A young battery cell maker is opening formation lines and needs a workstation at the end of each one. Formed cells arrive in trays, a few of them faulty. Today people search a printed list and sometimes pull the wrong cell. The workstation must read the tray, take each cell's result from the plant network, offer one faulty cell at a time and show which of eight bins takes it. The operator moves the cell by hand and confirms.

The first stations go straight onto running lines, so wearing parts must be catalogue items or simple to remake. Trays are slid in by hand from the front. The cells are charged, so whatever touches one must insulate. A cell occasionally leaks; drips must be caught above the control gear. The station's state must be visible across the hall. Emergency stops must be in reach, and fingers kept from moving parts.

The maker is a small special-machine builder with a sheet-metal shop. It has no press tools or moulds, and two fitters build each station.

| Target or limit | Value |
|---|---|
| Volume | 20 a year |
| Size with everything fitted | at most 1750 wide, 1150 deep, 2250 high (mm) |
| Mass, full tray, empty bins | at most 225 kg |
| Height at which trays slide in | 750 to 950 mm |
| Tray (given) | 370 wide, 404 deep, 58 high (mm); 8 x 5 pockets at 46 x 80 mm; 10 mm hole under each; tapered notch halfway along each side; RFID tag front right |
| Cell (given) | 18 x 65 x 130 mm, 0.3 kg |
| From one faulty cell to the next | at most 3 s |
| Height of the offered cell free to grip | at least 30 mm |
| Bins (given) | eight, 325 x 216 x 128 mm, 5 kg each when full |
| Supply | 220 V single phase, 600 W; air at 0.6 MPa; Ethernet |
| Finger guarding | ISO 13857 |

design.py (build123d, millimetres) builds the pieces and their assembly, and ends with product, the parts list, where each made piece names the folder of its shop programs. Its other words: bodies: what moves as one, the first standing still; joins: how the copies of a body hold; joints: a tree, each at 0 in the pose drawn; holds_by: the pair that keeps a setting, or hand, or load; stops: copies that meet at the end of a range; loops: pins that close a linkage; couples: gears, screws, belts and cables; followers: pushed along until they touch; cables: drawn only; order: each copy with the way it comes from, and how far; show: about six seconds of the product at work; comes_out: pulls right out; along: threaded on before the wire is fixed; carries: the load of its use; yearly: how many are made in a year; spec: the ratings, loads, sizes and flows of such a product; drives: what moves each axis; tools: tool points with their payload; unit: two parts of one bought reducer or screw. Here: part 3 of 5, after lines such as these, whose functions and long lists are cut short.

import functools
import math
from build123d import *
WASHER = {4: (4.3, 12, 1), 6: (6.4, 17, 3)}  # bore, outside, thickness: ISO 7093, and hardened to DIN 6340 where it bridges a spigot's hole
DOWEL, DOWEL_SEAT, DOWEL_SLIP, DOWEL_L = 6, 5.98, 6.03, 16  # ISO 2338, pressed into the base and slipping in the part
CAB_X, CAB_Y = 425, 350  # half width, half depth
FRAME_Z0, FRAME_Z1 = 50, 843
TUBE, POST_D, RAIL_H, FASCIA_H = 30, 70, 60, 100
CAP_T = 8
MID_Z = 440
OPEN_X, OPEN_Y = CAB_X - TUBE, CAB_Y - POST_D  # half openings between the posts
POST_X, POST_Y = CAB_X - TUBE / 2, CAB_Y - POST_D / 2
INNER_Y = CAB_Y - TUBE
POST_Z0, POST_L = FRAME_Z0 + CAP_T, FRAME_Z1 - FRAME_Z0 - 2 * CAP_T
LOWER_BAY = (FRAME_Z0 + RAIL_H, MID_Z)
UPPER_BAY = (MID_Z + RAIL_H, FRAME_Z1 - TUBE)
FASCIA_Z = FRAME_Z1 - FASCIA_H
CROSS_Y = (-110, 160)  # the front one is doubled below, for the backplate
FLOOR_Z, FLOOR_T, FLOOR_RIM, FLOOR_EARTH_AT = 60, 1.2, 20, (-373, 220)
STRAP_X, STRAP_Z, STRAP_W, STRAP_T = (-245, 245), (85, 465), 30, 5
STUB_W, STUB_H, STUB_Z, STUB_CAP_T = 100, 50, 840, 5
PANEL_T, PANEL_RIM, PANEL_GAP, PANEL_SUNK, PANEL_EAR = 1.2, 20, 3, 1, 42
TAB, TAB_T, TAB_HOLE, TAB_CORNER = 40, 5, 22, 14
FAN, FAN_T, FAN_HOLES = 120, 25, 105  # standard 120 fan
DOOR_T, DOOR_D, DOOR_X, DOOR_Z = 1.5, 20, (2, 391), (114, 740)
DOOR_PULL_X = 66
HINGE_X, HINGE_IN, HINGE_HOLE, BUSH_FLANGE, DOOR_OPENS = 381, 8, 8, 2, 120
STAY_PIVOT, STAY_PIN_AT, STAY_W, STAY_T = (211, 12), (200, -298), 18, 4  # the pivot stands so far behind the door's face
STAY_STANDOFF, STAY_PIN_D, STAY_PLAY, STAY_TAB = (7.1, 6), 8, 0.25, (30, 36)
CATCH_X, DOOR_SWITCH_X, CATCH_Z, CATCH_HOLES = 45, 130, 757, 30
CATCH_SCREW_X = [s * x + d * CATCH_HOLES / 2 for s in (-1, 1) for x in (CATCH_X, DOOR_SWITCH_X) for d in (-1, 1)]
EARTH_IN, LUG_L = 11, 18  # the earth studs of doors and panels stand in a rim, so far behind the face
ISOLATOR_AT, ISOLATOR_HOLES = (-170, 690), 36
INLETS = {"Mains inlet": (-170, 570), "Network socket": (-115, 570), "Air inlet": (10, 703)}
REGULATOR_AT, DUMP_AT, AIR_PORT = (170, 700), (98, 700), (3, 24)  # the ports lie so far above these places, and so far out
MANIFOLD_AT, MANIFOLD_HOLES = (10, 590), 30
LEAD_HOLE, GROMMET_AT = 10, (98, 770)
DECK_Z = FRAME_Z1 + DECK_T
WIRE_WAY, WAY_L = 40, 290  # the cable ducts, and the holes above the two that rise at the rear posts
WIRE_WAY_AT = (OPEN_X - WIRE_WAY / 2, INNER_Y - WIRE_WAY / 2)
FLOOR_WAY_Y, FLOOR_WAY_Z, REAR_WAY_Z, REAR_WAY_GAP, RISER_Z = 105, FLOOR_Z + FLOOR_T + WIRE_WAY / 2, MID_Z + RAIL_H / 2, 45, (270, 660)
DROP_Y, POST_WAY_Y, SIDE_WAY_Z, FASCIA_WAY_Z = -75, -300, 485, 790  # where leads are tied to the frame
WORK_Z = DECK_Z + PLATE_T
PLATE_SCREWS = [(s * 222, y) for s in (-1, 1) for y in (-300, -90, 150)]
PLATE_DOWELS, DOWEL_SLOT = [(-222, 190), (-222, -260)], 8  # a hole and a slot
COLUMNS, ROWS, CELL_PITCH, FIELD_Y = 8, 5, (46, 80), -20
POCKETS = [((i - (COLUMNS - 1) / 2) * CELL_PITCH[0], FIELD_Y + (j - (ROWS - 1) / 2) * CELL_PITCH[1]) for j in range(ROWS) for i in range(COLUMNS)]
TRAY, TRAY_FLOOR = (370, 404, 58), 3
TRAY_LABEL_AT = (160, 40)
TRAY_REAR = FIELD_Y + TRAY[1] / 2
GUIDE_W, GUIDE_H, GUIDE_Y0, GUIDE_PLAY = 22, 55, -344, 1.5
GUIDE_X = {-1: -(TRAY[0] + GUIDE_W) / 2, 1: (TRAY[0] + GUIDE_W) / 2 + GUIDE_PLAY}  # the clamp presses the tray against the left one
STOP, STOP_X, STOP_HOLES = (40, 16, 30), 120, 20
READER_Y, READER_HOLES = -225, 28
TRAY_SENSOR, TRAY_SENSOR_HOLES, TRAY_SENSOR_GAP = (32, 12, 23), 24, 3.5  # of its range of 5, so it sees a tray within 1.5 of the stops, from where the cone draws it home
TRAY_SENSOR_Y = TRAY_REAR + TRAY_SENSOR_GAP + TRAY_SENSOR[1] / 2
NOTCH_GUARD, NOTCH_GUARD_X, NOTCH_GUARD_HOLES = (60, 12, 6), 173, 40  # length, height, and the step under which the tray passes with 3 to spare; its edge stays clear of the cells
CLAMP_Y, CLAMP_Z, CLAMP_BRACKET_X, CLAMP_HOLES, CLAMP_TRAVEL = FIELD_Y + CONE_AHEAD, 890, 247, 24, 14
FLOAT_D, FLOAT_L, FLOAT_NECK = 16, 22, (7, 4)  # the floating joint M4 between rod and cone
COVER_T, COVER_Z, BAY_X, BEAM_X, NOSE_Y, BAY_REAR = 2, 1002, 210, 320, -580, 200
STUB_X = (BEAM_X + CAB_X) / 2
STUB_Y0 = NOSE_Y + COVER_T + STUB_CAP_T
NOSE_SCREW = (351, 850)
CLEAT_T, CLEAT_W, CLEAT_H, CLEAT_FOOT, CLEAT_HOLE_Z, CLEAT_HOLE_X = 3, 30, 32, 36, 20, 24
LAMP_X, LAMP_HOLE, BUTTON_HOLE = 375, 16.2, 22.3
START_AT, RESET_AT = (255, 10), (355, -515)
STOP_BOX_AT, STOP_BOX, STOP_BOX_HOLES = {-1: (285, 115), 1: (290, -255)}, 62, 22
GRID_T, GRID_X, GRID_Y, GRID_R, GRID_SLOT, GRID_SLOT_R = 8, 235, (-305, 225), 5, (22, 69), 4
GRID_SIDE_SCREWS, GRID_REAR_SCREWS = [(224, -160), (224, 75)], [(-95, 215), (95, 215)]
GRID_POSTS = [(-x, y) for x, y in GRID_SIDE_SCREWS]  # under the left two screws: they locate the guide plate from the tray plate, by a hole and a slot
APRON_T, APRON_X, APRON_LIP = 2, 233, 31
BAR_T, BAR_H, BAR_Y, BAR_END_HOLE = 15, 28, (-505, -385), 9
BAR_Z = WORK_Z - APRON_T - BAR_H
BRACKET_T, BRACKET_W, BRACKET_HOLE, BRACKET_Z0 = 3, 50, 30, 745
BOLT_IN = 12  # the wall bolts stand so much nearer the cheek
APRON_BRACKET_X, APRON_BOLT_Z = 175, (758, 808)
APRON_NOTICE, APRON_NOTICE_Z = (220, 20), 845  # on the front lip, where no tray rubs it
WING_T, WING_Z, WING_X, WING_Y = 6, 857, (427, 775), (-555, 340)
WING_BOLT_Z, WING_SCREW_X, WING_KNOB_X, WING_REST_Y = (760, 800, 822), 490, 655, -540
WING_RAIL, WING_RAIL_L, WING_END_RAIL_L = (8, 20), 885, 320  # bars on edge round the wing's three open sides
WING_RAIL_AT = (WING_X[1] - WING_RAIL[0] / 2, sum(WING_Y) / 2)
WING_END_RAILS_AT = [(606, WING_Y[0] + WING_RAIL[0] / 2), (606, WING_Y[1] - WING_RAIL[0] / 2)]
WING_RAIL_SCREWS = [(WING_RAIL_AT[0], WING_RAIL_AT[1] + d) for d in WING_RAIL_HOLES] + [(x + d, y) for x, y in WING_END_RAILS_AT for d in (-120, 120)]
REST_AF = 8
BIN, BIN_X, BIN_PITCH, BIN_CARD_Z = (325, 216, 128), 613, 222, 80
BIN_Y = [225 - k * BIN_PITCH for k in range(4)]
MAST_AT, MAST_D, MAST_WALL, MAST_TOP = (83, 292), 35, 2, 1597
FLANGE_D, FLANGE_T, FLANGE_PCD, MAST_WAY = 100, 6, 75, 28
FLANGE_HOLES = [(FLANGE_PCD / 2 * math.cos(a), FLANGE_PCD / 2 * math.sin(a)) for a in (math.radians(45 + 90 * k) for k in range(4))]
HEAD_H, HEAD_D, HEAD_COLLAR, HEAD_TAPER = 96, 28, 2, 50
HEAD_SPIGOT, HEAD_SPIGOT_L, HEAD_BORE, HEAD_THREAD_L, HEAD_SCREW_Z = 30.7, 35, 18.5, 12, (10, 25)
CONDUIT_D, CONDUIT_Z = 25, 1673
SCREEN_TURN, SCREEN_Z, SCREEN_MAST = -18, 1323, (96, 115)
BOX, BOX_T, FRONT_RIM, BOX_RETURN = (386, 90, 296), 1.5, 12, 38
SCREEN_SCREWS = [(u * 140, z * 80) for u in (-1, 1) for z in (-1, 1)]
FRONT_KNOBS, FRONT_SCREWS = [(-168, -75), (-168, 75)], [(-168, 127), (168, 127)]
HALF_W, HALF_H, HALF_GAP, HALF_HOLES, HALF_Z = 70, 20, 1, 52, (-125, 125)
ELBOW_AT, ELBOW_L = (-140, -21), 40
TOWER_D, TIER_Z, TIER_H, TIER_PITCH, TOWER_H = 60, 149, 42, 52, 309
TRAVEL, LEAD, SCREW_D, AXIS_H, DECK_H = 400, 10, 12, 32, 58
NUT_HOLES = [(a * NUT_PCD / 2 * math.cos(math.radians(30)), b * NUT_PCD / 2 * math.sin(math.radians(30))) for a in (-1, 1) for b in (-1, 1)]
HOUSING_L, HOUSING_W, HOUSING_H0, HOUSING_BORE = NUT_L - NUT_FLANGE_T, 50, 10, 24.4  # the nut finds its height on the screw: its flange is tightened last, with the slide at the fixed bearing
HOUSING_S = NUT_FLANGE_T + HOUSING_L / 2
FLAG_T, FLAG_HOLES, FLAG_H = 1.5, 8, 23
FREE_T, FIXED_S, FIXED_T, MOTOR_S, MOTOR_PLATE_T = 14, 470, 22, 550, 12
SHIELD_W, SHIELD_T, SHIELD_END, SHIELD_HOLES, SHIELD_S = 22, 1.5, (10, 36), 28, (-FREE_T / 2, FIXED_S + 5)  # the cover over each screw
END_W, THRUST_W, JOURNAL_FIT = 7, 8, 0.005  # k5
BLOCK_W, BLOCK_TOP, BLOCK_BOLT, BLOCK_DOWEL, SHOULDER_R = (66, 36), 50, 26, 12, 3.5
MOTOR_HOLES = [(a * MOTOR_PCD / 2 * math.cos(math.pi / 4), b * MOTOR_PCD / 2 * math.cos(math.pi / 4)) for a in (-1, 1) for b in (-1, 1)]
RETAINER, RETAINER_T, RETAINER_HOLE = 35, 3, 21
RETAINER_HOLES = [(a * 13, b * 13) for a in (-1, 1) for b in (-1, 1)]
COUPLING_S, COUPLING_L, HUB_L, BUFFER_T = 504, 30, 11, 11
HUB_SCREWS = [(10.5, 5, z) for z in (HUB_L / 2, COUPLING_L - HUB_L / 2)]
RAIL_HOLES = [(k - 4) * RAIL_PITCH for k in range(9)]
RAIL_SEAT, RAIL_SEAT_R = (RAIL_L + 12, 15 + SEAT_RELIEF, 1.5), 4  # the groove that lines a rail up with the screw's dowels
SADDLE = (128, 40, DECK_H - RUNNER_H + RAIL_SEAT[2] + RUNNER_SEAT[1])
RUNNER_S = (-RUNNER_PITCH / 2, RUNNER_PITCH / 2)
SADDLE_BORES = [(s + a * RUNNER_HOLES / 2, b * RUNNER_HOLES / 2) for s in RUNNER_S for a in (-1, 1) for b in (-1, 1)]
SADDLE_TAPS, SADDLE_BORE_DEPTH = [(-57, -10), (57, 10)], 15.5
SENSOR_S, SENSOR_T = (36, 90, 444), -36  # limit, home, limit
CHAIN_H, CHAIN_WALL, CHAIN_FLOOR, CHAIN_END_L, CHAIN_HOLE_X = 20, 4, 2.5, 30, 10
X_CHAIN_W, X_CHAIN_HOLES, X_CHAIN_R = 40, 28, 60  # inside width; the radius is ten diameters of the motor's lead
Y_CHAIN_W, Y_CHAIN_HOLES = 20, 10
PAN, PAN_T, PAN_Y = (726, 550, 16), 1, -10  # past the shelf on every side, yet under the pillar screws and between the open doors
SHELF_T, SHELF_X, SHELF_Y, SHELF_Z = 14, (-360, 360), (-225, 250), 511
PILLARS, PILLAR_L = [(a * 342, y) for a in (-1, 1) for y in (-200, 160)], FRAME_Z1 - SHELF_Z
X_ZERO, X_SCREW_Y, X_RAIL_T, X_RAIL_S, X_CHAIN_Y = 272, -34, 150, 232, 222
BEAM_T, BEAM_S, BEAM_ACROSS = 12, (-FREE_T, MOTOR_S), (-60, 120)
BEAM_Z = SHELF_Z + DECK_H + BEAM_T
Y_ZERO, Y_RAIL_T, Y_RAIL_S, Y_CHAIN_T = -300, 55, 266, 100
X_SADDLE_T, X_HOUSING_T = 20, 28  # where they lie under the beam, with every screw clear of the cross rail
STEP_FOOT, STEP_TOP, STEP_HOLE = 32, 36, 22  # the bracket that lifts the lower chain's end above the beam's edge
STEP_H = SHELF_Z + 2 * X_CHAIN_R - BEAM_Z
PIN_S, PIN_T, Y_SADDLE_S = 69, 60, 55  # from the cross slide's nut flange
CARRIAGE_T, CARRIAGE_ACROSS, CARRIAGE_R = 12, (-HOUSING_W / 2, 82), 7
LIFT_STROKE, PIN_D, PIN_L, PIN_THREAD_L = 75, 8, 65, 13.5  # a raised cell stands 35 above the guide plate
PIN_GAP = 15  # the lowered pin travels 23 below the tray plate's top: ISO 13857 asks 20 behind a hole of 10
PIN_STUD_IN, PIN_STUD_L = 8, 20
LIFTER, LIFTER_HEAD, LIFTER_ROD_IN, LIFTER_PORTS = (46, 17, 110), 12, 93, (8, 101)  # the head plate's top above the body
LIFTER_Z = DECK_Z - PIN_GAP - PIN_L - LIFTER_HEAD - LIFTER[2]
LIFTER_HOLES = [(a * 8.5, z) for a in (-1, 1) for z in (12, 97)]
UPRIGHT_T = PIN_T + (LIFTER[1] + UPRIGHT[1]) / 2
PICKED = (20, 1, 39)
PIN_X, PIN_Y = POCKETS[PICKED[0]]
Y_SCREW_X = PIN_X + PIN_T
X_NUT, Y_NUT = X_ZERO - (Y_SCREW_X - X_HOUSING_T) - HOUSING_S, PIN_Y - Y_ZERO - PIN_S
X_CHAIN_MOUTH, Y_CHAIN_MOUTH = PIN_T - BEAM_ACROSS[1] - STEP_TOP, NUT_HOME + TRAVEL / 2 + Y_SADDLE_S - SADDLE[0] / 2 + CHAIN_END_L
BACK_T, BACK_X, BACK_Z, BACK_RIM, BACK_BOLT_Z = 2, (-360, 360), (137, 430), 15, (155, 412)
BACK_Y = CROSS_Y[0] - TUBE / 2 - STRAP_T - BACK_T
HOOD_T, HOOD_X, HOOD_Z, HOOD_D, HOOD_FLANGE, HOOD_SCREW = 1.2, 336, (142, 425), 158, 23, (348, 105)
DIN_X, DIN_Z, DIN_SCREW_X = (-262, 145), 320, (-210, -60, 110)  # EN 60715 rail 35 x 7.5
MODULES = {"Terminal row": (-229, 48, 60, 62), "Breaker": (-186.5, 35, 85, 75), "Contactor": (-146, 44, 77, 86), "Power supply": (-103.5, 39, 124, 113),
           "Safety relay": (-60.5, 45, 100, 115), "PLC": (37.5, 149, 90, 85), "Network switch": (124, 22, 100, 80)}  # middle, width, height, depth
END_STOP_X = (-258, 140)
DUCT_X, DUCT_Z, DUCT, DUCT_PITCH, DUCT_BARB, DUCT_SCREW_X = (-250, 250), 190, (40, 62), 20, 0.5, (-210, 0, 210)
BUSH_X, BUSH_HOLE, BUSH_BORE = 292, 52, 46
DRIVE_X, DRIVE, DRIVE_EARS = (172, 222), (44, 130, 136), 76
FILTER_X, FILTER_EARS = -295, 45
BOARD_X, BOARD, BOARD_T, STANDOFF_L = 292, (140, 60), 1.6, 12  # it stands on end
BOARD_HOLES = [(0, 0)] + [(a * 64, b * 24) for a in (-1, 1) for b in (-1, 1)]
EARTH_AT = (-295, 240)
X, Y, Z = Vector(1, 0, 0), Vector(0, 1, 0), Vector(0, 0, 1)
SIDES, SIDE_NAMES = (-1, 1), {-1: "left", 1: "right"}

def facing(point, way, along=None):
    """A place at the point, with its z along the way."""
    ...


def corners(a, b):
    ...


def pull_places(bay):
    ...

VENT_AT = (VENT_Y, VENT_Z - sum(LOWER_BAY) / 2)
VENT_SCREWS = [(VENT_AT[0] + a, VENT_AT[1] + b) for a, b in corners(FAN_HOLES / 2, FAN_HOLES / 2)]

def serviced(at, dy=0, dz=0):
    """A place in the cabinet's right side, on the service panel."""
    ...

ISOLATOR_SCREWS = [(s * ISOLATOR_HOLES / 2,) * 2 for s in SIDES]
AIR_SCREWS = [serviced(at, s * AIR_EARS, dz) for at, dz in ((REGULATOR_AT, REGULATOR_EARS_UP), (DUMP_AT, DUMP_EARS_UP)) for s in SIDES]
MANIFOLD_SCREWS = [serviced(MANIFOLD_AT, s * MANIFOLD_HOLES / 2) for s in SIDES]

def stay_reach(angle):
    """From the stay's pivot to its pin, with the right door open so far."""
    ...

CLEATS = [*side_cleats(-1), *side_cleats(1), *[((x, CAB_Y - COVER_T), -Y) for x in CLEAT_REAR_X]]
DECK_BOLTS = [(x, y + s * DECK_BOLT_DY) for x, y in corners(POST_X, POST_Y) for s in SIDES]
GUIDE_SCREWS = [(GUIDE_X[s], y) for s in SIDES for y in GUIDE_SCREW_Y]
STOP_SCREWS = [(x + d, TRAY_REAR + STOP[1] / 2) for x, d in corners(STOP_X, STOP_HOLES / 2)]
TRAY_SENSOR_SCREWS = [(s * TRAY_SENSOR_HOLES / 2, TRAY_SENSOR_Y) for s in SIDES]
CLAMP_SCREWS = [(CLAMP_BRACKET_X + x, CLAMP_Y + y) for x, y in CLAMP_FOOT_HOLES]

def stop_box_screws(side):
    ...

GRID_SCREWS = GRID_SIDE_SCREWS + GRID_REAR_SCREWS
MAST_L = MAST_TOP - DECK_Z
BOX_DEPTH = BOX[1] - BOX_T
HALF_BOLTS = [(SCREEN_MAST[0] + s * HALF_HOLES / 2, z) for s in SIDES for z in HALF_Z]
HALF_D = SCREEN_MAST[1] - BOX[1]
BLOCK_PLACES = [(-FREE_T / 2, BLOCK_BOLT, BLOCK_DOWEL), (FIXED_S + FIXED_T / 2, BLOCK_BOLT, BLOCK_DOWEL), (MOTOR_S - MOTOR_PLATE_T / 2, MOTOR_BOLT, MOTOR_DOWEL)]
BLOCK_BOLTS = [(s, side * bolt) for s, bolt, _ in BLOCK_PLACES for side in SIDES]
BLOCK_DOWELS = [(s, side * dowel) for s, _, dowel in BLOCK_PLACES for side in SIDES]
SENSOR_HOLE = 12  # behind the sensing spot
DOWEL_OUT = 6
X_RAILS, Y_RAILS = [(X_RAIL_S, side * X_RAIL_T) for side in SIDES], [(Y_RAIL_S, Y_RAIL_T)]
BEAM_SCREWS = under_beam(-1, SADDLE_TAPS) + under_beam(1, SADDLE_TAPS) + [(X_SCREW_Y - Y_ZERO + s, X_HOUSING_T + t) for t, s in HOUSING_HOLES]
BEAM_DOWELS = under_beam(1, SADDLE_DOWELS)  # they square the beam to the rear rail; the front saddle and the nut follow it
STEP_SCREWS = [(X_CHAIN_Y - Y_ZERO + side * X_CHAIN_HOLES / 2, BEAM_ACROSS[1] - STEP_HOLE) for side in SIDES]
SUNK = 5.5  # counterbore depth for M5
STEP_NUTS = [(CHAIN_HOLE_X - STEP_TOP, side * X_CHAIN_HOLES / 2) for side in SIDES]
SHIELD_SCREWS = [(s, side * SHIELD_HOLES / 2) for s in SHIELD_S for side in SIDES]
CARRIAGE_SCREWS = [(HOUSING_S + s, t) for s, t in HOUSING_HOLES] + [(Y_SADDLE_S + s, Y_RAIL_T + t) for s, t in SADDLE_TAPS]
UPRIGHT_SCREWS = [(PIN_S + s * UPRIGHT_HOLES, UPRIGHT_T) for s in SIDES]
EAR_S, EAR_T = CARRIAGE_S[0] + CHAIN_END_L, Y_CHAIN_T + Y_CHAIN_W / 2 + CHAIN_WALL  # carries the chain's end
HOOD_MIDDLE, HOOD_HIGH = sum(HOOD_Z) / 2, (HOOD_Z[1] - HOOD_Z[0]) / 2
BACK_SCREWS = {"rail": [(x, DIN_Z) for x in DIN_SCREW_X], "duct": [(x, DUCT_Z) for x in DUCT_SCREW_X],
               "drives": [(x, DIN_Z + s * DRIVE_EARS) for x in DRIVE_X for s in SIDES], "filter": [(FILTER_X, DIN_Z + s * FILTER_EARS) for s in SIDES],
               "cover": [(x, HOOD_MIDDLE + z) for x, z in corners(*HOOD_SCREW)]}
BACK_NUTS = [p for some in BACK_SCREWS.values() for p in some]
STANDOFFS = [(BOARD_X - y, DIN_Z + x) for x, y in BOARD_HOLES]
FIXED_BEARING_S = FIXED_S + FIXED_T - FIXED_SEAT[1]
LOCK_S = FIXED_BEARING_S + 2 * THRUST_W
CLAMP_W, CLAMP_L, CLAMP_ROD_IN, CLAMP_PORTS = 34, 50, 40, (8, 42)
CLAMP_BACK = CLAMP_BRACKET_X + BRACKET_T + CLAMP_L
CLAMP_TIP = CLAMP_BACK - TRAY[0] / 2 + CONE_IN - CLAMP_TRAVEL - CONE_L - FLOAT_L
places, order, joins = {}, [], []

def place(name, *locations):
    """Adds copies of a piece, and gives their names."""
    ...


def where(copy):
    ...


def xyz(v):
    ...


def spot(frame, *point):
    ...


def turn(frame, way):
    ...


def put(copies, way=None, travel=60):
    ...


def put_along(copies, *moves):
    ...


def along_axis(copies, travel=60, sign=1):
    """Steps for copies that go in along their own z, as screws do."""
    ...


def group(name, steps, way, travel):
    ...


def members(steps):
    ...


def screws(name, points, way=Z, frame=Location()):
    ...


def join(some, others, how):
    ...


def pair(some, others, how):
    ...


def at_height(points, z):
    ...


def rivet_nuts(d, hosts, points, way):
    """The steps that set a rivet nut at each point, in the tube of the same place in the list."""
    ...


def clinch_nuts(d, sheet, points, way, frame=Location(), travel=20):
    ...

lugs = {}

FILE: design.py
def earth_point(name, frame, sheet, thickness, away):
    """The steps for a clinch stud with its lug, toothed washer and nut, on a sheet's inner face."""
    stud, way = place("Earth stud", frame * Pos(0, 0, -thickness)), turn(frame, Z)
    join(stud, sheet, "press")  # clinched like the nuts, on a spot that is kept bare of paint
    lugs[name] = [spot(frame, LUG_L + d, 0, 2.5) for d in (0, 20)]
    return put(stud, -way, 20) + [step for piece, z in (("Earth lug", 0), ("Toothed washer", 1), ("Earth nut", 1.6)) for step in put_along(place(piece, frame * Pos(0, 0, z)), way * 20, away * 150)]


def washed(d, name, points, way=Z):
    """The steps for screws on large washers."""
    return put(screws(f"Washer M{d}", points, way), way) + put(screws(name, [Vector(p) + way * WASHER[d][2] for p in points], way), way)


def tie_mounts(hosts, points, way):
    some = screws("Tie mount", points, way)
    pair(some, hosts * len(some), "glue")
    return put(some, way, 20)


ACROSS = Rot(0, 0, 90)

# The frame: MIG welded, the floor stitched in, then powder coated.
posts = [place("Post" if x * y < 0 else "Mirrored post", Pos(x, y, POST_Z0) * Rot(0, 0, 180 * (x < 0)))[0] for x, y in corners(POST_X, POST_Y)]
foot_plates = place("Foot plate", *[Pos(x, y, FRAME_Z0) for x, y in corners(POST_X, POST_Y)])
post_caps = place("Post cap", *[Pos(x, y, FRAME_Z1 - CAP_T) for x, y in corners(POST_X, POST_Y)])
side_rails = place("Side rail", *[Pos(s * POST_X, 0, z + RAIL_H / 2) * ACROSS for s in SIDES for z in (FRAME_Z0, MID_Z)])
side_tops = place("Side top rail", *[Pos(s * POST_X, 0, FRAME_Z1 - TUBE / 2) * ACROSS for s in SIDES])
rear_rails = place("Rear rail", *[Pos(0, CAB_Y - TUBE / 2, z + RAIL_H / 2) for z in (FRAME_Z0, MID_Z)])
rear_top = place("Rear top rail", Pos(0, CAB_Y - TUBE / 2, FRAME_Z1 - TUBE / 2))
sill = place("Sill", Pos(0, TUBE / 2 - CAB_Y, FRAME_Z0 + RAIL_H / 2))
fascia = place("Fascia", Pos(0, TUBE / 2 - CAB_Y, FASCIA_Z + FASCIA_H / 2))
crossmembers = place("Crossmember", *[Pos(0, y, MID_Z + TUBE / 2) for y in CROSS_Y], Pos(0, CROSS_Y[0], LOWER_BAY[0] - TUBE / 2))
floor = place("Floor", Pos(0, 0, FLOOR_Z))
straps = place("Backplate strap", *[facing((x, CROSS_Y[0] - TUBE / 2, STRAP_Z[0]), -Y) for x in STRAP_X])
stubs = place("Left stub", Pos(-STUB_X, STUB_Y0, STUB_Z) * ACROSS) + place("Right stub", Pos(STUB_X, STUB_Y0, STUB_Z) * ACROSS)
stub_caps = place("Stub cap", facing((-STUB_X, STUB_Y0 - STUB_CAP_T, STUB_Z), Y, -X), facing((STUB_X, STUB_Y0, STUB_Z), -Y))
stub_roots = place("Stub root", *[facing((s * STUB_X, -CAB_Y, STUB_Z), -Y) for s in SIDES])
stay_tabs = place("Stay tab", *[Pos(s * STAY_PIN_AT[0], -INNER_Y, LOWER_BAY[0]) for s in SIDES])
pair(foot_plates, posts, "weld")
pair(post_caps, posts, "weld")
for k in range(2):
    join(side_rails[2 * k:2 * k + 2] + side_tops[k:k + 1], posts[2 * k:2 * k + 2], "weld")
join(sill + fascia, posts[0::2], "weld")
join(rear_rails + rear_top, posts[1::2], "weld")
join(crossmembers[:2], side_rails[1::2], "weld")
join(crossmembers[2:], side_rails[0::2], "weld")
join(floor, side_rails[0::2] + sill + rear_rails[:1], "weld")
join(straps, crossmembers[0::2], "weld")
join(stay_tabs, sill, "weld")
join(stub_roots, fascia, "weld")
pair(stub_roots, posts[0::2], "weld")
pair(stub_roots, post_caps[0::2], "weld")
pair(stubs, stub_roots, "weld")
pair(stub_caps, stubs, "weld")
order += put(posts) + put(foot_plates, -Z) + put(post_caps, Z) + put(side_rails[:2] + side_tops[:1], -X) + put(side_rails[2:] + side_tops[1:], X)
order += put(sill + fascia, -Y) + put(rear_rails + rear_top, Y) + put(floor, Z, 800) + put(crossmembers[2:], Z, 800) + put(crossmembers[:2], Z, 420)
order += put(straps, -Y, 40) + put(stay_tabs, Y, 40) + put(stub_roots, -Y) + put(stubs, -Y) + put(stub_caps, -Y)


def opening(out, reach, half, bay, edges, uprights):
    """Welds a tab into each corner of an opening; gives the place of its panel, and of the panel's screws."""
    frame = facing(out * (reach - PANEL_SUNK) + Z * sum(bay) / 2, -out, out.cross(Z))
    high = (bay[1] - bay[0]) / 2
    tabs = place("Panel tab", *[frame * facing((i * half, j * high, PANEL_T + TAB_T / 2), Z * i * j, -X * i) for i, j in corners(1, 1)])
    pair(tabs, [uprights[0]] * 2 + [uprights[1]] * 2, "weld")
    pair(tabs, edges * 2, "weld")
    order.extend(put(tabs, out))
    return frame, corners(half - TAB_HOLE, high - TAB_HOLE)


openings = {("left", 0): opening(-X, CAB_X, OPEN_Y, LOWER_BAY, side_rails[:2], posts[:2]), ("left", 1): opening(-X, CAB_X, OPEN_Y, UPPER_BAY, [side_rails[1], side_tops[0]], posts[:2]),
            ("right", 0): opening(X, CAB_X, OPEN_Y, LOWER_BAY, side_rails[2:], posts[:1:-1]), ("right", 1): opening(X, CAB_X, OPEN_Y, UPPER_BAY, [side_rails[3], side_tops[1]], posts[:1:-1]),
            ("rear", 0): opening(Y, CAB_Y, OPEN_X, LOWER_BAY, rear_rails, posts[1::2]), ("rear", 1): opening(Y, CAB_Y, OPEN_X, UPPER_BAY, rear_rails[1:] + rear_top, posts[1::2])}

order += rivet_nuts(4, fascia, [(x, -INNER_Y, CATCH_Z) for x in CATCH_SCREW_X], Y) + earth_point("floor", Pos(*FLOOR_EARTH_AT, FLOOR_Z + FLOOR_T), floor, FLOOR_T, Z)
for k, (x, y) in enumerate(corners(POST_X, POST_Y)):
    order += group(f"foot {k + 1}", put(place("Foot", Pos(x, y))) + put(place("Foot nut", Pos(x, y, FRAME_Z0 - 8)), Z, 70), -Z, 60)

# Cable ways: from the control box a duct on each side of the floor, one up each rear post in each bay, and two along the rear to the lower chain
for side in SIDES:
    post, rails = posts[side + 2], side_rails[side + 1:side + 3]
    ducts = place("Cable duct", facing((side * BUSH_X, FLOOR_WAY_Y, FLOOR_WAY_Z), Y), facing((side * (REAR_WAY_GAP + WAY_L / 2), WIRE_WAY_AT[1], REAR_WAY_Z), X),
                  *[Pos(side * WIRE_WAY_AT[0], WIRE_WAY_AT[1], z) for z in RISER_Z])
    pair(ducts, [floor[0], rear_rails[1], post, post], "glue")
    order += put_along(ducts[:1], Z * 70, -Y * 650) + put(ducts[1:2], -Y, 40) + put(ducts[2:], -X * side, 40)
    order += tie_mounts([posts[side + 1]], [(side * OPEN_X, POST_WAY_Y, z) for z in (220, 400, 580, 760)], -X * side)
    order += tie_mounts(rails[1:], [(side * OPEN_X, y, SIDE_WAY_Z) for y in (DROP_Y if side > 0 else 0, 110, 220)], -X * side)
order += tie_mounts(fascia, [(s * x, -INNER_Y, FASCIA_WAY_Z) for s in SIDES for x in (170, 330)], Y) + tie_mounts(rear_top, [(x, INNER_Y, FRAME_Z1 - TUBE / 2) for x in (150, 300)], -Y)

# The control box is built on the bench and goes in through the door opening.
BACK = facing((0, BACK_Y, 0), -Y)
backplate = place("Backplate", BACK)
standoffs = place("Standoff", *[BACK * Pos(x, y, -BACK_T) for x, y in STANDOFFS])
bushes = place("Cable bush", *[BACK * Pos(s * BUSH_X, DUCT_Z) for s in SIDES])
din_rail = place("DIN rail", BACK * Pos(0, DIN_Z))
end_stops = place("End stop", *[BACK * Pos(x, DIN_Z) for x in END_STOP_X])
modules = [place(name, BACK * Pos(size[0], DIN_Z))[0] for name, size in MODULES.items()]
duct, duct_lid = place("Wire duct", BACK * Pos(0, DUCT_Z)), place("Duct lid", BACK * Pos(0, DUCT_Z))
BOARD_AT = BACK * Pos(BOARD_X, DIN_Z, STANDOFF_L - BACK_T) * ACROSS
steps = put(backplate) + put(standoffs, Y, 20) + clinch_nuts(4, backplate, at_height(BACK_NUTS, -BACK_T), -Z, BACK) + earth_point("backplate", BACK * Pos(*EARTH_AT), backplate, BACK_T, -Y)
steps += put(bushes + din_rail, -Y) + along_axis(screws("Button screw M4x6", at_height(BACK_SCREWS["rail"], 1), Z, BACK)) + put(end_stops[:1] + modules + end_stops[1:], -X, 520)
steps += put(duct + place("Servo drive", *[BACK * Pos(x, DIN_Z) for x in DRIVE_X]) + place("Line filter", BACK * Pos(FILTER_X, DIN_Z) * ACROSS)
             + place("Distribution board", BOARD_AT), -Y, 160)
steps += along_axis(screws("Cap screw M4x6", at_height([p for key in ("duct", "drives", "filter") for p in BACK_SCREWS[key]], 2), Z, BACK)
                    + screws("Cap screw M3x8", at_height(BOARD_HOLES, BOARD_T), Z, BOARD_AT), 160) + put(duct_lid, -Y, 100)
join(standoffs, backplate, "press")
join(bushes, backplate, "snap")
join(duct_lid, duct, "snap")
join(modules + end_stops, din_rail, "clamp")
order += group("backplate", steps, -Y, 400) + along_axis(screws("Cap screw M5x8", [(x, z) for x in STRAP_X for z in BACK_BOLT_Z], Z, BACK), 400)
order += put(place("Control cover", facing((0, BACK_Y - HOOD_D, HOOD_MIDDLE), Y)), -Y, 400) + along_axis(screws("Button screw M4x6", at_height(BACK_SCREWS["cover"], HOOD_T), Z, BACK), 400)

# The slides are built on the bench, under the deck, and go into the frame with it. Every screw in them is set with medium threadlocker.
X_BASE = Pos(X_ZERO, X_SCREW_Y, SHELF_Z) * Rot(0, 0, 180)
Y_BASE = Pos(Y_SCREW_X, Y_ZERO, BEAM_Z) * ACROSS
LOWER = 400  # from above


def on_axis(base, s, sign=1):
    return base * facing((s, 0, AXIS_H), X * sign, Y)


def guideway(base, s, t, middle, way, travel):
    """A rail at s and t, with two runners and a saddle at the middle: the steps of what is fixed, and of what moves."""
    sunk = base * Pos(0, 0, -RAIL_SEAT[2])
    fixed = put(place("Profile rail", sunk * Pos(s, t)), Z, LOWER) + along_axis(screws("Cap screw M4x16", [(s + d, t, 9.7) for d in RAIL_HOLES], Z, sunk), LOWER)
    moving = put(place("Runner block", *[sunk * Pos(middle + d, t) for d in RUNNER_S]), way, travel) + put(place("Saddle", base * Pos(middle, t, DECK_H - SADDLE[2])), Z, LOWER)
    moving += along_axis(screws("Cap screw M4x20", [(middle + a, t + b, DECK_H - SADDLE_BORE_DEPTH) for a, b in SADDLE_BORES], Z, base), LOWER)
    return fixed, moving


def screw_drive(name, base, plate, nut_s):
    """Ball screw, bearings, motor and sensors on a base: the steps, the motor's steps, what turns, what travels, and the copies that carry the drive."""
    s, middle = turn(base, X), nut_s + HOUSING_S
    dowels = place("Dowel", *[base * Pos(a, b, DOWEL_OUT - DOWEL_L + 0.5) for a, b in BLOCK_DOWELS])
    screw, nut = place("Ball screw", on_axis(base, 0)), place("Ball nut", on_axis(base, nut_s))
    carried = put(place("Nut housing", base * Pos(middle, 0)), s, 360) + along_axis(screws("Cap screw M4x20", [(nut_s, t, AXIS_H + h) for t, h in NUT_HOLES], -X, base), 30)
    carried += put(place("Sensor flag", base * Pos(middle, -HOUSING_W / 2, HOUSING_H0) * Rot(0, 0, -90)), turn(base, -Y))
    carried += along_axis(screws("Cap screw M3x6", [(middle + d * FLAG_HOLES / 2 + 7, -HOUSING_W / 2 - FLAG_T, FLAG_H) for d in SIDES], -Y, base))
    blocks = place("Free block", base * Pos(BLOCK_PLACES[0][0], 0)) + place("Fixed block", base * Pos(BLOCK_PLACES[1][0], 0))
    buffers = place("Buffer ring", on_axis(base, 0), on_axis(base, FIXED_S, -1))
    seats = [on_axis(base, FIXED_BEARING_S + k * THRUST_W) for k in range(2)]
    inner = place("Thrust bearing inner ring", *seats) + place("End bearing inner ring", on_axis(base, -FREE_T))
    outer = place("Thrust bearing outer ring", *seats) + place("End bearing outer ring", on_axis(base, -FREE_T))
    lock_nut, coupling, clip = place("Lock nut", on_axis(base, LOCK_S)), place("Coupling", on_axis(base, COUPLING_S)), place("E-clip", on_axis(base, -FREE_T - 0.72))
    steps = put(screw + nut) + carried + group(f"{name} fixed block", put(blocks[1:]) + put(buffers[1:], -s), s, 70)
    steps += put([inner[0], outer[0]], s) + put([inner[1], outer[1]], s) + put(place("Retainer", on_axis(base, LOCK_S)), s)
    steps += along_axis(screws("Cap screw M3x10", [(LOCK_S + RETAINER_T, t, AXIS_H + h) for t, h in RETAINER_HOLES], X, base)) + put(lock_nut, s) + put(coupling, s)
    steps += group(f"{name} free block", put(blocks[:1]) + put(buffers[:1], s), -s, 40) + put([inner[2], outer[2]], -s) + put(clip, turn(base, -Y), 40)
    stator, rotor = place("Servo stator", on_axis(base, MOTOR_S)), place("Servo rotor", on_axis(base, MOTOR_S))
    steps = put(dowels, Z, LOWER) + put(place("Proximity switch", *[base * Pos(a, SENSOR_T) for a in SENSOR_S]), Z, LOWER) \
        + along_axis(screws("Cap screw M3x10", [(a + SENSOR_HOLE, SENSOR_T, 4.5) for a in SENSOR_S], Z, base), LOWER) + group(f"{name} screw", steps, Z, LOWER)
    steps += put(place("Motor plate", base * Pos(BLOCK_PLACES[2][0], 0)), Z, LOWER) + along_axis(screws("Cap screw M5x40", at_height(BLOCK_BOLTS, AXIS_H), Z, base), LOWER)
    steps += put(place("Screw cover", base * Pos(0, 0, BLOCK_TOP)), Z, LOWER) + along_axis(screws("Cap screw M3x6", at_height(SHIELD_SCREWS, BLOCK_TOP + SHIELD_T), Z, base), LOWER)
    hub_screws = screws("Cap screw M3x12", HUB_SCREWS, Y, on_axis(base, COUPLING_S))
    motor = put(stator + rotor, s, 200) + along_axis(screws("Cap screw M5x16", [(MOTOR_S + 7, t, AXIS_H + h) for t, h in MOTOR_HOLES], X, base), 200) + along_axis(hub_screws)
    join(dowels, plate, "press")
    pair(buffers, blocks, "glue")
    join(inner, screw, "press")
    join(coupling, screw + rotor, "clamp")
    return steps, motor, screw + inner + lock_nut + coupling + hub_screws + clip + rotor, nut + members(carried), {"screw": screw + nut, "motor": stator + rotor, "buffers": buffers}


def chain_end(name, frame, pitch):
    return put(place(name, frame), Z, LOWER) + along_axis(screws("Button screw M4x12", [(-CHAIN_HOLE_X, s * pitch / 2, CHAIN_FLOOR) for s in SIDES], Z, frame), LOWER)


shelf = place("Slide shelf", X_BASE)
stage, x_slide = put(shelf), []
for s, t in X_RAILS:
    fixed, moving = guideway(X_BASE, s, t, X_ZERO - Y_SCREW_X + X_SADDLE_T, X, 480)
    stage += fixed + moving
    x_slide += members(moving)
steps, motor, x_screw, carried, x_drive = screw_drive("lower", X_BASE, shelf, X_NUT)

STEP = Pos(Y_SCREW_X - BEAM_ACROSS[1], X_CHAIN_Y, BEAM_Z)
X_CHAIN = (Pos(X_CHAIN_MOUTH, X_CHAIN_Y, SHELF_Z) * Rot(0, 0, 180), STEP * Pos(-STEP_TOP, 0, STEP_H) * Rot(0, 0, 180))
Y_CHAIN = (Y_BASE * Pos(Y_CHAIN_MOUTH, Y_CHAIN_T), Y_BASE * Pos(Y_NUT + EAR_S, Y_CHAIN_T, DECK_H + CARRIAGE_T))
stage += steps + motor + chain_end("Chain end", X_CHAIN[0], X_CHAIN_HOLES)
x_slide += carried

beam, step = place("Cross beam", Y_BASE), place("Chain bracket", STEP)
beam_dowels = place("Dowel", *[Y_BASE * Pos(s, t, -BEAM_T - DOWEL_OUT) for s, t in BEAM_DOWELS])
join(beam_dowels, beam, "press")
on_beam = group("beam", put(beam) + put(beam_dowels, -Z), Z, LOWER) + along_axis(screws("Cap screw M5x16", at_height(BEAM_SCREWS, -SUNK), Z, Y_BASE), LOWER)
on_beam += group("chain bracket", put(step) + clinch_nuts(4, step, at_height(STEP_NUTS, STEP_H - BRACKET_T), -Z, STEP), Z, LOWER)
on_beam += along_axis(screws("Button screw M4x12", at_height(STEP_SCREWS, BRACKET_T), Z, Y_BASE), LOWER)
on_beam += chain_end("Chain end", X_CHAIN[1], X_CHAIN_HOLES) + chain_end("Cross chain end", Y_CHAIN[0], Y_CHAIN_HOLES) + tie_mounts(beam, [spot(Y_BASE, s, BEAM_ACROSS[1]) for s in (330, 420)], -X)
fixed, moving = guideway(Y_BASE, *Y_RAILS[0], Y_NUT + Y_SADDLE_S, -Y, 420)
steps, cross_motor, y_screw, carried, y_drive = screw_drive("cross", Y_BASE, beam, Y_NUT)
stage += on_beam + fixed + moving + steps
x_slide += [c for c in members(on_beam + fixed + steps + cross_motor) if c not in y_screw + carried]
y_slide = members(moving) + carried

CARRIAGE = Y_BASE * Pos(Y_NUT, 0, DECK_H)
LIFTER_AT = Pos(PIN_X, PIN_Y, LIFTER_Z) * ACROSS
lifter, pin = place("Lifter body", LIFTER_AT) + place("Lifter rod", LIFTER_AT), place("Lift pin", Pos(PIN_X, PIN_Y, DECK_Z - PIN_GAP - PIN_L))
pin_stud = place("Pin stud", where(pin[0]) * Pos(0, 0, PIN_STUD_L - PIN_STUD_IN))
steps = put(place("Carriage", CARRIAGE)) + put(place("Lifter upright", CARRIAGE * Pos(PIN_S, UPRIGHT_T, CARRIAGE_T)), Z) + along_axis(screws("Cap screw M5x16", at_height(UPRIGHT_SCREWS, SUNK), -Z, CARRIAGE))
steps = group("carriage", steps, Z, LOWER) + along_axis(screws("Cap screw M5x20", at_height(CARRIAGE_SCREWS, CARRIAGE_T), Z, CARRIAGE), LOWER) + chain_end("Cross chain end", Y_CHAIN[1], Y_CHAIN_HOLES)
steps += put(lifter, Z, 200) + along_axis(screws("Cap screw M4x25", [(s, -LIFTER[1] / 2, z) for s, z in LIFTER_HOLES], -Y, LIFTER_AT), 420) + put(pin_stud, Z) + put(pin, Z)
stage += steps
y_slide += [c for c in members(steps) if c not in lifter[1:] + pin + pin_stud]

deck, deck_dowels = place("Deck", Pos(0, 0, FRAME_Z1)), place("Dowel", *[Pos(x, y, DECK_Z + DOWEL_OUT - DOWEL_L) for x, y in PLATE_DOWELS])
join(deck_dowels, deck, "press")
stage += put(place("Pillar", *[Pos(x, y, SHELF_Z) for x, y in PILLARS]), Z) + washed(6, "Cap screw M6x25", at_height(PILLARS, SHELF_Z - SHELF_T), -Z)
stage += put(deck, Z, 100) + washed(6, "Cap screw M6x25", at_height(PILLARS, DECK_Z)) + put(deck_dowels, Z)
order += group("slides and deck", stage, Z, LOWER) + along_axis(screws("Cap screw M8x20", at_height(DECK_BOLTS, DECK_Z))) + cross_motor
drip_pan = place("Drip pan", Pos(0, PAN_Y, MID_Z + TUBE))
join(drip_pan, crossmembers[:2], "rests")
order += put(drip_pan, -Y, 620)

# Doors
DOOR_MIDDLE = sum(DOOR_Z) / 2
STAY_Z = DOOR_Z[0] + DOOR_T
doors, catches, stays, stay_pins = {}, {}, {}, {}
for side in SIDES:
    behind = [facing((side * x, -INNER_Y, CATCH_Z), Y, -X) for x in (CATCH_X, DOOR_SWITCH_X)]
    catches[side] = place("Door catch", behind[0])
    order += put(catches[side] + place("Door switch", behind[1]), -Z, 40)
    order += put_along([c for frame in behind for c in screws("Cap screw M4x12", [(s * CATCH_HOLES / 2, 0, 3) for s in SIDES], Z, frame)], Y * 60, X * side * 420)
    frame, hinge = facing((0, -CAB_Y, DOOR_MIDDLE), Y, X * side), (side * HINGE_X, HINGE_IN - CAB_Y)
    order += rivet_nuts(5, sill, [(*hinge, LOWER_BAY[0])], Z) + rivet_nuts(5, fascia, [(*hinge, FASCIA_Z)], -Z)
    pivot, stay_pin = (side * STAY_PIVOT[0], STAY_PIVOT[1] - CAB_Y), (side * STAY_PIN_AT[0], STAY_PIN_AT[1], LOWER_BAY[0])
    door, pull = place("Door", frame), place("Door pull", frame * facing((DOOR_PULL_X, 0), -Z, Y))
    bushes = [screws("Hinge bush", [(*hinge, z)], way)[0] for z, way in zip(DOOR_Z, (Z, -Z))]
    standoff = place("Stay standoff", Pos(*pivot, DOOR_Z[0]))
    stays[side] = place("Door stay", facing((*pivot, STAY_Z), Z, (side * stay_reach(0).X, stay_reach(0).Y, 0)))
    join(pull, door, "snap")
    join(bushes + standoff, door, "press")
    steps = put(door) + earth_point(side, facing((side * (DOOR_X[1] - DOOR_T), EARTH_IN - CAB_Y, DOOR_MIDDLE), -X * side, -Z), door, DOOR_T, Y) + put(pull, -Y, 30)
    steps += along_axis(bushes + standoff, 20, -1) + put_along(stays[side], Z * 10, Y * 30) + put_along(screws("Button screw M5x6", [(*pivot, DOOR_Z[0] + STAY_STANDOFF[1])]), Z * 20, Y * 30)
    doors[side] = [c for c in members(steps) if c not in stays[side]]
    order += put(place("Hinge washer", Pos(*hinge, LOWER_BAY[0])), -Y) + put(screws("Stay spacer", [stay_pin]), Z, 20) + group(f"door {side + 2}", steps, -Y, 400)
    for z, way in ((LOWER_BAY[0], Z), (FASCIA_Z, -Z)):
        order += put_along(screws("Hinge screw", [(*hinge, z)], way), way * 25, (-side * 6, 32, 0), way * 60, Y * 60, X * side * 100)
    stay_pins[side] = screws("Stay pin", [stay_pin])
    order += put_along(stay_pins[side], Z * 30, (side * 175, -10, 0), Z * 60, Y * 60, X * side * 100)

# Tray fixture and mast
tray_plate = place("Tray plate", Pos(0, 0, DECK_Z))
tray_stops = place("Tray stop", *[Pos(s * STOP_X, TRAY_REAR + STOP[1] / 2, WORK_Z) for s in SIDES])
steps = put(tray_plate) + put(place("Left guide", Pos(GUIDE_X[-1], 0, WORK_Z)) + place("Right guide", Pos(GUIDE_X[1], 0, WORK_Z)) + tray_stops + place("Tray sensor", Pos(0, TRAY_SENSOR_Y, WORK_Z)), Z)
steps += along_axis(screws("Countersunk screw M5x20", at_height(GUIDE_SCREWS + STOP_SCREWS, DECK_Z), -Z)) + put(place("Code reader", Pos(GUIDE_X[1], READER_Y, WORK_Z + GUIDE_H)), Z)
steps += along_axis(screws("Cap screw M3x30", at_height(TRAY_SENSOR_SCREWS, WORK_Z + TRAY_SENSOR[2]) + [(GUIDE_X[1], READER_Y + s * READER_HOLES / 2, WORK_Z + GUIDE_H + 23) for s in SIDES]))
steps += put(place("Notch guard", Pos(GUIDE_X[1], CLAMP_Y, WORK_Z + GUIDE_H)), Z)
steps += along_axis(screws("Cap screw M4x20", [(GUIDE_X[1], CLAMP_Y + s * NOTCH_GUARD_HOLES / 2, WORK_Z + GUIDE_H + NOTCH_GUARD[1]) for s in SIDES]))
order += group("tray fixture", steps, Z, 100) + along_axis(screws("Cap screw M5x16", at_height(PLATE_SCREWS, WORK_Z)), 100)
order += put(place("Guide post", *[Pos(x, y, WORK_Z) for x, y in GRID_POSTS]), Z) + put_along(screws("Cap screw M4x25", at_height(GRID_POSTS, FRAME_Z1), -Z), -Z * 70, -X * 240)

CLAMP = facing((CLAMP_BACK, CLAMP_Y, CLAMP_Z), -X, -Y)
clamp = place("Clamp body", CLAMP) + place("Clamp rod", CLAMP)
CONE_AT = CLAMP * Pos(0, 0, CLAMP_TIP + FLOAT_L)
cone = place("Floating joint", CLAMP * Pos(0, 0, CLAMP_TIP)) + place("Pin stud", CONE_AT * Pos(0, 0, PIN_STUD_L - PIN_STUD_IN)) + place("Clamp cone", CONE_AT)
steps = put(clamp) + put(place("Clamp bracket", Pos(CLAMP_BRACKET_X, CLAMP_Y, DECK_Z)), -X)
steps += along_axis(screws("Cap screw M5x12", at_height(corners(CLAMP_HOLES / 2, CLAMP_HOLES / 2), CLAMP_L + BRACKET_T), Z, CLAMP)) + [step for c in cone for step in put([c], -X)]
order += group("clamp", steps, X, 260) + along_axis(screws("Cap screw M5x12", at_height(CLAMP_SCREWS, DECK_Z + BRACKET_T)), 100)

MAST = Pos(*MAST_AT, DECK_Z) * Rot(0, 0, SCREEN_TURN)
mast, mast_flange = place("Mast", MAST), place("Mast flange", Pos(*MAST_AT, DECK_Z))
join(mast, mast_flange, "weld")  # TIG, polished afterwards
order += group("mast", put(mast) + put(mast_flange, -Z), Z, 100) + along_axis(screws("Cap screw M8x16", [(MAST_AT[0] + x, MAST_AT[1] + y, DECK_Z + FLANGE_T) for x, y in FLANGE_HOLES]))
cleats = [facing((*p, DECK_Z), Z, way) for p, way in CLEATS]
for k, frame in enumerate(cleats):
    cleat = place("Cleat", frame)
    order += group(f"cleat {k + 1}", put(cleat) + clinch_nuts(5, cleat, [(CLEAT_T, 0, CLEAT_HOLE_Z)], X, frame), Z, 100)
order += along_axis([c for frame in cleats for c in screws("Cap screw M5x12", [(CLEAT_HOLE_X, 0, CLEAT_T)], Z, frame)], 100)

# Covers, with their lamps and buttons
TOP = Pos(0, 0, COVER_Z)
for side, name in zip(SIDES, ("Left", "Right")):
    lamps = [TOP * Pos(side * LAMP_X, y) for y in BIN_Y]
    box = TOP * Pos(side * STOP_BOX_AT[side][0], STOP_BOX_AT[side][1]) * Rot(0, 0, 90 * (side < 0))
    cover = place(f"{name} cover", TOP)
    steps = put(cover) + (clinch_nuts(4, cover, at_height(GRID_SIDE_SCREWS, -COVER_T), -Z, TOP, 200) if side > 0 else [])
    steps += put(place("Lamp body", *lamps) + place("Lamp lens", *lamps) + place("Stop box", box) + place("Stop head", box), Z)
    steps += put(place("Lamp nut", *[p * facing((0, 0, -COVER_T), -Z) for p in lamps]), -Z, 200) + along_axis(screws("Cap screw M4x10", [(side * x, y, COVER_Z - COVER_T) for x, y in stop_box_screws(side)], -Z), 200)
    if side > 0:
        buttons = [TOP * Pos(*START_AT), TOP * Pos(*RESET_AT)]
        steps += put(place("Start button body", buttons[0]) + place("Start button cap", buttons[0]) + place("Reset button body", buttons[1]) + place("Reset button cap", buttons[1]), Z)
        steps += put(place("Button nut", *[p * facing((0, 0, -COVER_T), -Z) for p in buttons]), -Z, 200)
    order += group(f"{name.lower()} cover", steps, Z, 220)
cover = place("Rear cover", TOP)
order += group("rear cover", put(cover) + clinch_nuts(4, cover, at_height(GRID_REAR_SCREWS, -COVER_T), -Z, TOP, 200), Z, 760)
order += along_axis([c for frame in cleats for c in screws("Button screw M5x8", [(-COVER_T, 0, CLEAT_HOLE_Z)], -X, frame)] + screws("Button screw M5x8", [(s * NOSE_SCREW[0], NOSE_Y, NOSE_SCREW[1]) for s in SIDES], -Y))
order += put(place("Guide plate", TOP), Z) + washed(4, "Button screw M4x16", at_height(GRID_SCREWS + GRID_POSTS, COVER_Z + GRID_T))

# Apron and wings
bolts = [Vector(s * APRON_BRACKET_X - BOLT_IN, -CAB_Y, z) for s in SIDES for z in APRON_BOLT_Z]
order += rivet_nuts(6, fascia, bolts, -Y) + put(place("Apron bracket", *[Pos(s * APRON_BRACKET_X, -CAB_Y) * Rot(0, 0, -90) for s in SIDES]), -Y, 260)
order += along_axis(screws("Cap screw M6x16", [p - Y * BRACKET_T for p in bolts], -Y), 260)
order += put(place("Apron bar", *[facing((0, y, BAR_Z), -Y) for y in BAR_Y]), Z, 200) + along_axis(screws("Cap screw M6x16", [(s * APRON_BRACKET_X, y, BAR_Z - BRACKET_T) for s in SIDES for y in BAR_Y], -Z), 100)
apron = place("Apron", Pos(0, 0, WORK_Z) * Rot(0, 180, 0))
notice = place("Apron notice", facing((0, NOSE_Y, APRON_NOTICE_Z), -Y))
join(notice, apron, "glue")
order += put(apron, Z, 200) + put(notice, -Y, 30)
for side in SIDES:
    order += along_axis(screws("Apron knob", [(side * APRON_X, BAR_Y[0], BAR_Z + BAR_END_HOLE)], X * side) + screws("Button screw M6x12", [(side * APRON_X, BAR_Y[1], BAR_Z + BAR_END_HOLE)], X * side), 30)
wings, bins = [], []
for side in SIDES:
    gussets = [place("Wing bracket" if side * s < 0 else "Mirrored wing bracket", Pos(side * CAB_X, s * POST_Y) * Rot(0, 0, 180 * (side < 0)))[0] for s in SIDES]
    bolts = [Vector(side * CAB_X, s * (POST_Y + BOLT_IN), z) for z in WING_BOLT_Z for s in SIDES]
    rest = [(side * (STUB_X + STUB_W / 2), WING_REST_Y, WING_Z - WING_T - REST_AF / 2)]
    order += rivet_nuts(6, posts[side + 1:side + 3], bolts, X * side) + rivet_nuts(5, [stubs[side > 0]], rest, X * side) + put(gussets, X * side)
    order += along_axis(screws("Cap screw M6x16", [p + X * side * BRACKET_T for p in bolts], X * side) + screws("Wing rest", rest, X * side), 300)
    wing, under = place("Wing", Pos(0, 0, WING_Z - WING_T / 2) * Rot(0, 180 * (side < 0), 0)), WING_Z - WING_T - BRACKET_T
    order += put(wing, X * side, 400) + along_axis(screws("Cap screw M5x8", [(side * WING_SCREW_X, s * POST_Y, under) for s in SIDES], -Z) + screws("Wing knob", [(side * WING_KNOB_X, s * POST_Y, under) for s in SIDES], -Z), 120)
    edge_rails = place("Wing rail", Pos(side * WING_RAIL_AT[0], WING_RAIL_AT[1], WING_Z) * ACROSS) + place("Wing end rail", *[Pos(side * x, y, WING_Z) for x, y in WING_END_RAILS_AT])
    order += put(edge_rails, Z) + along_axis(screws("Cap screw M4x25", [(side * x, y, WING_Z + WING_RAIL[1]) for x, y in WING_RAIL_SCREWS]))
    row = [Pos(side * BIN_X, y, WING_Z) for y in BIN_Y]
    wings += wing
    bins += (some := place("Bin", *row)) + place("Bin card", *[p * facing((0, -92.5, BIN_CARD_Z), -Y) for p in row])
    join(some, wing, "rests")

# Screen and tower light
SCREEN = Pos(*MAST_AT, SCREEN_Z) * Rot(0, 0, SCREEN_TURN) * Pos(-SCREEN_MAST[0], -SCREEN_MAST[1])
BOX_AT, FACE = SCREEN * facing((0, BOX[1], 0), -Y), SCREEN * facing((0, 0, 0), -Y)
out = turn(FACE, Z)
screen_box = place("Screen box", BOX_AT)
box_nuts = place("Clinch nut M4", *[BOX_AT * facing((u, z, BOX_DEPTH - BOX_T), -Z) for u, z in FRONT_KNOBS + FRONT_SCREWS])
ELBOW = BOX_AT * facing(ELBOW_AT, -Z)
steps = put(screen_box)
for some, s in ((box_nuts[:3], 1), (box_nuts[3:], -1)):
    steps += put_along(some, -out * 10, turn(BOX_AT, X) * 40 * s, out * 40)
steps += put(place("Conduit elbow", ELBOW), -out) + put_along(place("Panel nut", BOX_AT * Pos(*ELBOW_AT, BOX_T)), out * 30, turn(BOX_AT, X) * 30, out * 80)
halves = [place(name, *[SCREEN * Pos(*SCREEN_MAST, z) * Rot(0, 0, a) for z in HALF_Z]) for name, a in (("Mast clamp", 180), ("Mast clamp cap", 0))]
steps += put(halves[0], -out) + along_axis(screws("Cap screw M6x10", at_height(HALF_BOLTS, BOX_T), Z, BOX_AT), 110)
order += group("screen box", steps, out, 100) + put(halves[1], -out) + along_axis(screws("Cap screw M6x35", at_height(HALF_BOLTS, -2 * HALF_D), -Z, BOX_AT), 80)
join(box_nuts, screen_box, "press")
join(halves[0] + halves[1], mast, "clamp")
screen = place("Touch screen", FACE) + place("Screen glass", FACE)
join(screen[1:], screen[:1], "glue")
steps = put(place("Screen front", SCREEN * facing((0, 0, 0), Y))) + put(screen, out) + along_axis(screws("Cap screw M4x6", at_height(SCREEN_SCREWS, -BOX_T), -Z, FACE))
order += group("screen front", steps, out, 100) + along_axis(screws("Screen knob", FRONT_KNOBS, Z, FACE) + screws("Button screw M4x6", FRONT_SCREWS, Z, FACE))
HEAD = MAST * Pos(0, 0, MAST_L)
TOWER = HEAD * Pos(0, 0, HEAD_H)
order += put(place("Mast head", HEAD), Z) + along_axis(screws("Button screw M4x8", [(0, MAST_D / 2, -z) for z in HEAD_SCREW_Z], Y, HEAD))
order += along_axis(screws("Conduit fitting", [(-HEAD_D / 2, 0, CONDUIT_Z - MAST_TOP)], -X, HEAD))
order += put(place("Tower light", TOWER) + [place(f"{colour} lens", TOWER * Pos(0, 0, TIER_Z + k * TIER_PITCH))[0] for k, colour in enumerate(("Green", "Amber", "Red"))], Z)

# Panels: each has its earth stud in the middle of its lower rim, with the lug toward the rear or the left
SERVICE = openings["right", 1][0]
outside = lambda at: SERVICE * facing(serviced(at), -Z, -X)
inside = lambda at: SERVICE * Pos(*serviced(at), PANEL_T)
for (name, upper), (frame, fixings) in openings.items():
    out, bay, service = turn(frame, -Z), UPPER_BAY if upper else LOWER_BAY, (name, upper) == ("right", 1)
    sheet = place("Service panel" if service else f"{'Upper' if upper else 'Lower'} {'rear' if name == 'rear' else 'side'} panel", frame)
    stud = facing(spot(frame, 0, PANEL_GAP + PANEL_T - (bay[1] - bay[0]) / 2, EARTH_IN), Z, -X if name == "rear" else Y)
    steps = put(sheet) + earth_point((name, upper), stud, sheet, PANEL_T, -out)
    if name != "rear" and not service:
        pulls = place("Panel pull", *[frame * facing(p, -Z) for p in pull_places(bay)])
        join(pulls, sheet, "snap")
        steps += put(pulls, out, 30)
    if name != "rear" and not upper:
        steps += put(place("Filter grille", frame * facing(VENT_AT, -Z, -X)), out)
        if name == "left":
            steps += put(place("Fan", frame * Pos(*VENT_AT, PANEL_T)), -out) + along_axis(screws("Cap screw M4x35", at_height(VENT_SCREWS, PANEL_T + FAN_T), Z, frame))
        else:
            steps += along_axis(screws("Cap screw M4x10", at_height(VENT_SCREWS, PANEL_T), Z, frame))
    if service:
        switch, grommet = outside(ISOLATOR_AT), place("Grommet", outside(GROMMET_AT))
        join(grommet, sheet, "snap")
        steps += clinch_nuts(4, sheet, at_height(AIR_SCREWS, PANEL_T), Z, frame) + put([place(kind, outside(at))[0] for kind, at in INLETS.items()] + grommet, out)
        steps += put(place("Panel nut", *[inside(at) for at in INLETS.values()]) + place("Valve manifold", inside(MANIFOLD_AT)) + place("Isolator", switch * Pos(0, 0, -PANEL_T)), -out)
        steps += put(place("Isolator handle", switch) + place("Filter regulator", outside(REGULATOR_AT)), out) + put(place("Dump valve", outside(DUMP_AT)), out)
        steps += along_axis(screws("Cap screw M4x16", at_height(ISOLATOR_SCREWS, 4), Z, switch) + screws("Cap screw M4x6", at_height(AIR_SCREWS, -2), -Z, frame)
                            + screws("Button screw M4x8", MANIFOLD_SCREWS, -Z, frame))
    order += group(f"{name} panel {upper + 1}", steps, out, 80) + along_axis(screws("Button screw M5x8", fixings, -Z, frame))

# Bins and the work
order += put(bins, Z, 200)
tray = place("Cell tray", Pos(0, FIELD_Y, WORK_Z)) + place("Tray label", facing((TRAY_LABEL_AT[0], FIELD_Y - TRAY[1] / 2, WORK_Z + TRAY_LABEL_AT[1]), -Y))
cells = place("Cell", *[Pos(x, y, WORK_Z + TRAY_FLOOR) for x, y in POCKETS])
raised = [cells[k] for k in PICKED]
join([c for c in cells if c not in raised], tray[:1], "rests")
join(tray[1:], tray[:1], "glue")
order += group("tray", put(tray) + put(cells, Z, 80), -Y, 800)

# ---------------------------------------------------------------- wiring and air
# 220 V, 10 A: inlet > isolator > breaker with 30 mA trip > line filter > contactor > both servo drives (2 A each, 6 A peak); the filter also feeds the power supply.
# 24 V, 6.3 A: power supply > distribution board (fuse 4 A) > PLC, safety relay and fan; from the PLC's terminals the network switch and, up the mast, the screen (1 A) and tower light.
# Lower and cross motor: power and encoder lead from their own drive, the cross motor's through the lower chain; each drive takes pulses from the PLC. No brakes.
# Limit and home switches, reed switches, tray sensor, pressure switch and start button: PLC inputs. Bin lamps and the two valves: PLC outputs, through the board.
# Data: network socket > network switch > PLC and screen; the code reader on the PLC's RS-485 port.
# Both stop boxes and both door switches: two channels of the safety relay. It opens both safe-torque-off channels of each drive, the contactor, the dump valve and the 24 V of the
# PLC's valve outputs, and signals the PLC. It closes again only when the reset button, in series with the contactor's mirror contact, is pressed and let go; nothing moves before start.
# Air, 0.5 MPa: filter regulator > soft-start dump valve > pressure switch, all outside > inlet > manifold > clamp, and through both chains, cut to 0.25 MPa, the lifter.
# Earth: inlet > terminal row > studs on the frame's floor, the backplate, all six panels and both doors; each motor by the core in its power lead.
# Each lead is drawn as one sheath, with its plugs and cable ties left off

MAINS, SIGNAL, POWER, AIR, EARTH, SAFETY, DATA = "black rubber", "grey plastic", "orange plastic", "#2b7de0 plastic", "#7fae2a plastic", "#e0c020 plastic", "#2050a0 plastic"
cables = []


def run(d, *points, bend=3.5):
    """Points and directions along straight runs with round corners."""
    points = [Vector(p) for k, p in enumerate(points) if k == 0 or (Vector(p) - Vector(points[k - 1])).length > 0.01]
    through = [(points[0], points[1] - points[0])]
    for k in range(1, len(points) - 1):
        before, after = points[k] - points[k - 1], points[k + 1] - points[k]
        r = min(bend * d, before.length / (1 if k == 1 else 2), after.length / (1 if k == len(points) - 2 else 2))
        through += [(points[k] - before.normalized() * r, before), (points[k] + after.normalized() * r, after)]
    through.append((points[-1], points[-1] - points[-2]))
    return [(p, way.normalized()) for k, (p, way) in enumerate(through) if k == 0 or (p - through[k - 1][0]).length > 0.5]


def cable(d, finish, *stretches):
    cables.append({"d": d, "finish": finish, "through": [[body, xyz(p), xyz(way)] for body, some in stretches for p, way in some]})


def lead(d, finish, *points, body="frame"):
    cable(d, finish, (body, run(d, *points)))


LANES, LANE = 5, 6.5  # a bundle has five by five places
DUCT_Y, SIDE_WAY_X, TIED_X = BACK_Y - DUCT[1] / 2, OPEN_X - 17, OPEN_X - 7
UNITS = {**MODULES, "Line filter": (FILTER_X, 50, 76), **{f"{name} drive": (x, DRIVE[0], DRIVE[2]) for name, x in zip(("Lower", "Cross"), DRIVE_X)}}
taken = {-1: 0, 0: 0, 1: 0}


def lane(bundle):
    """The next free place in the left, inner or right bundle, as a shift that keeps a lead apart from the others along x, y and z."""
    a, b = divmod(taken[bundle], LANES)
    taken[bundle] += 1
    return Vector(*[(k - LANES // 2) * LANE for k in (a, b, (a + b) % LANES)])
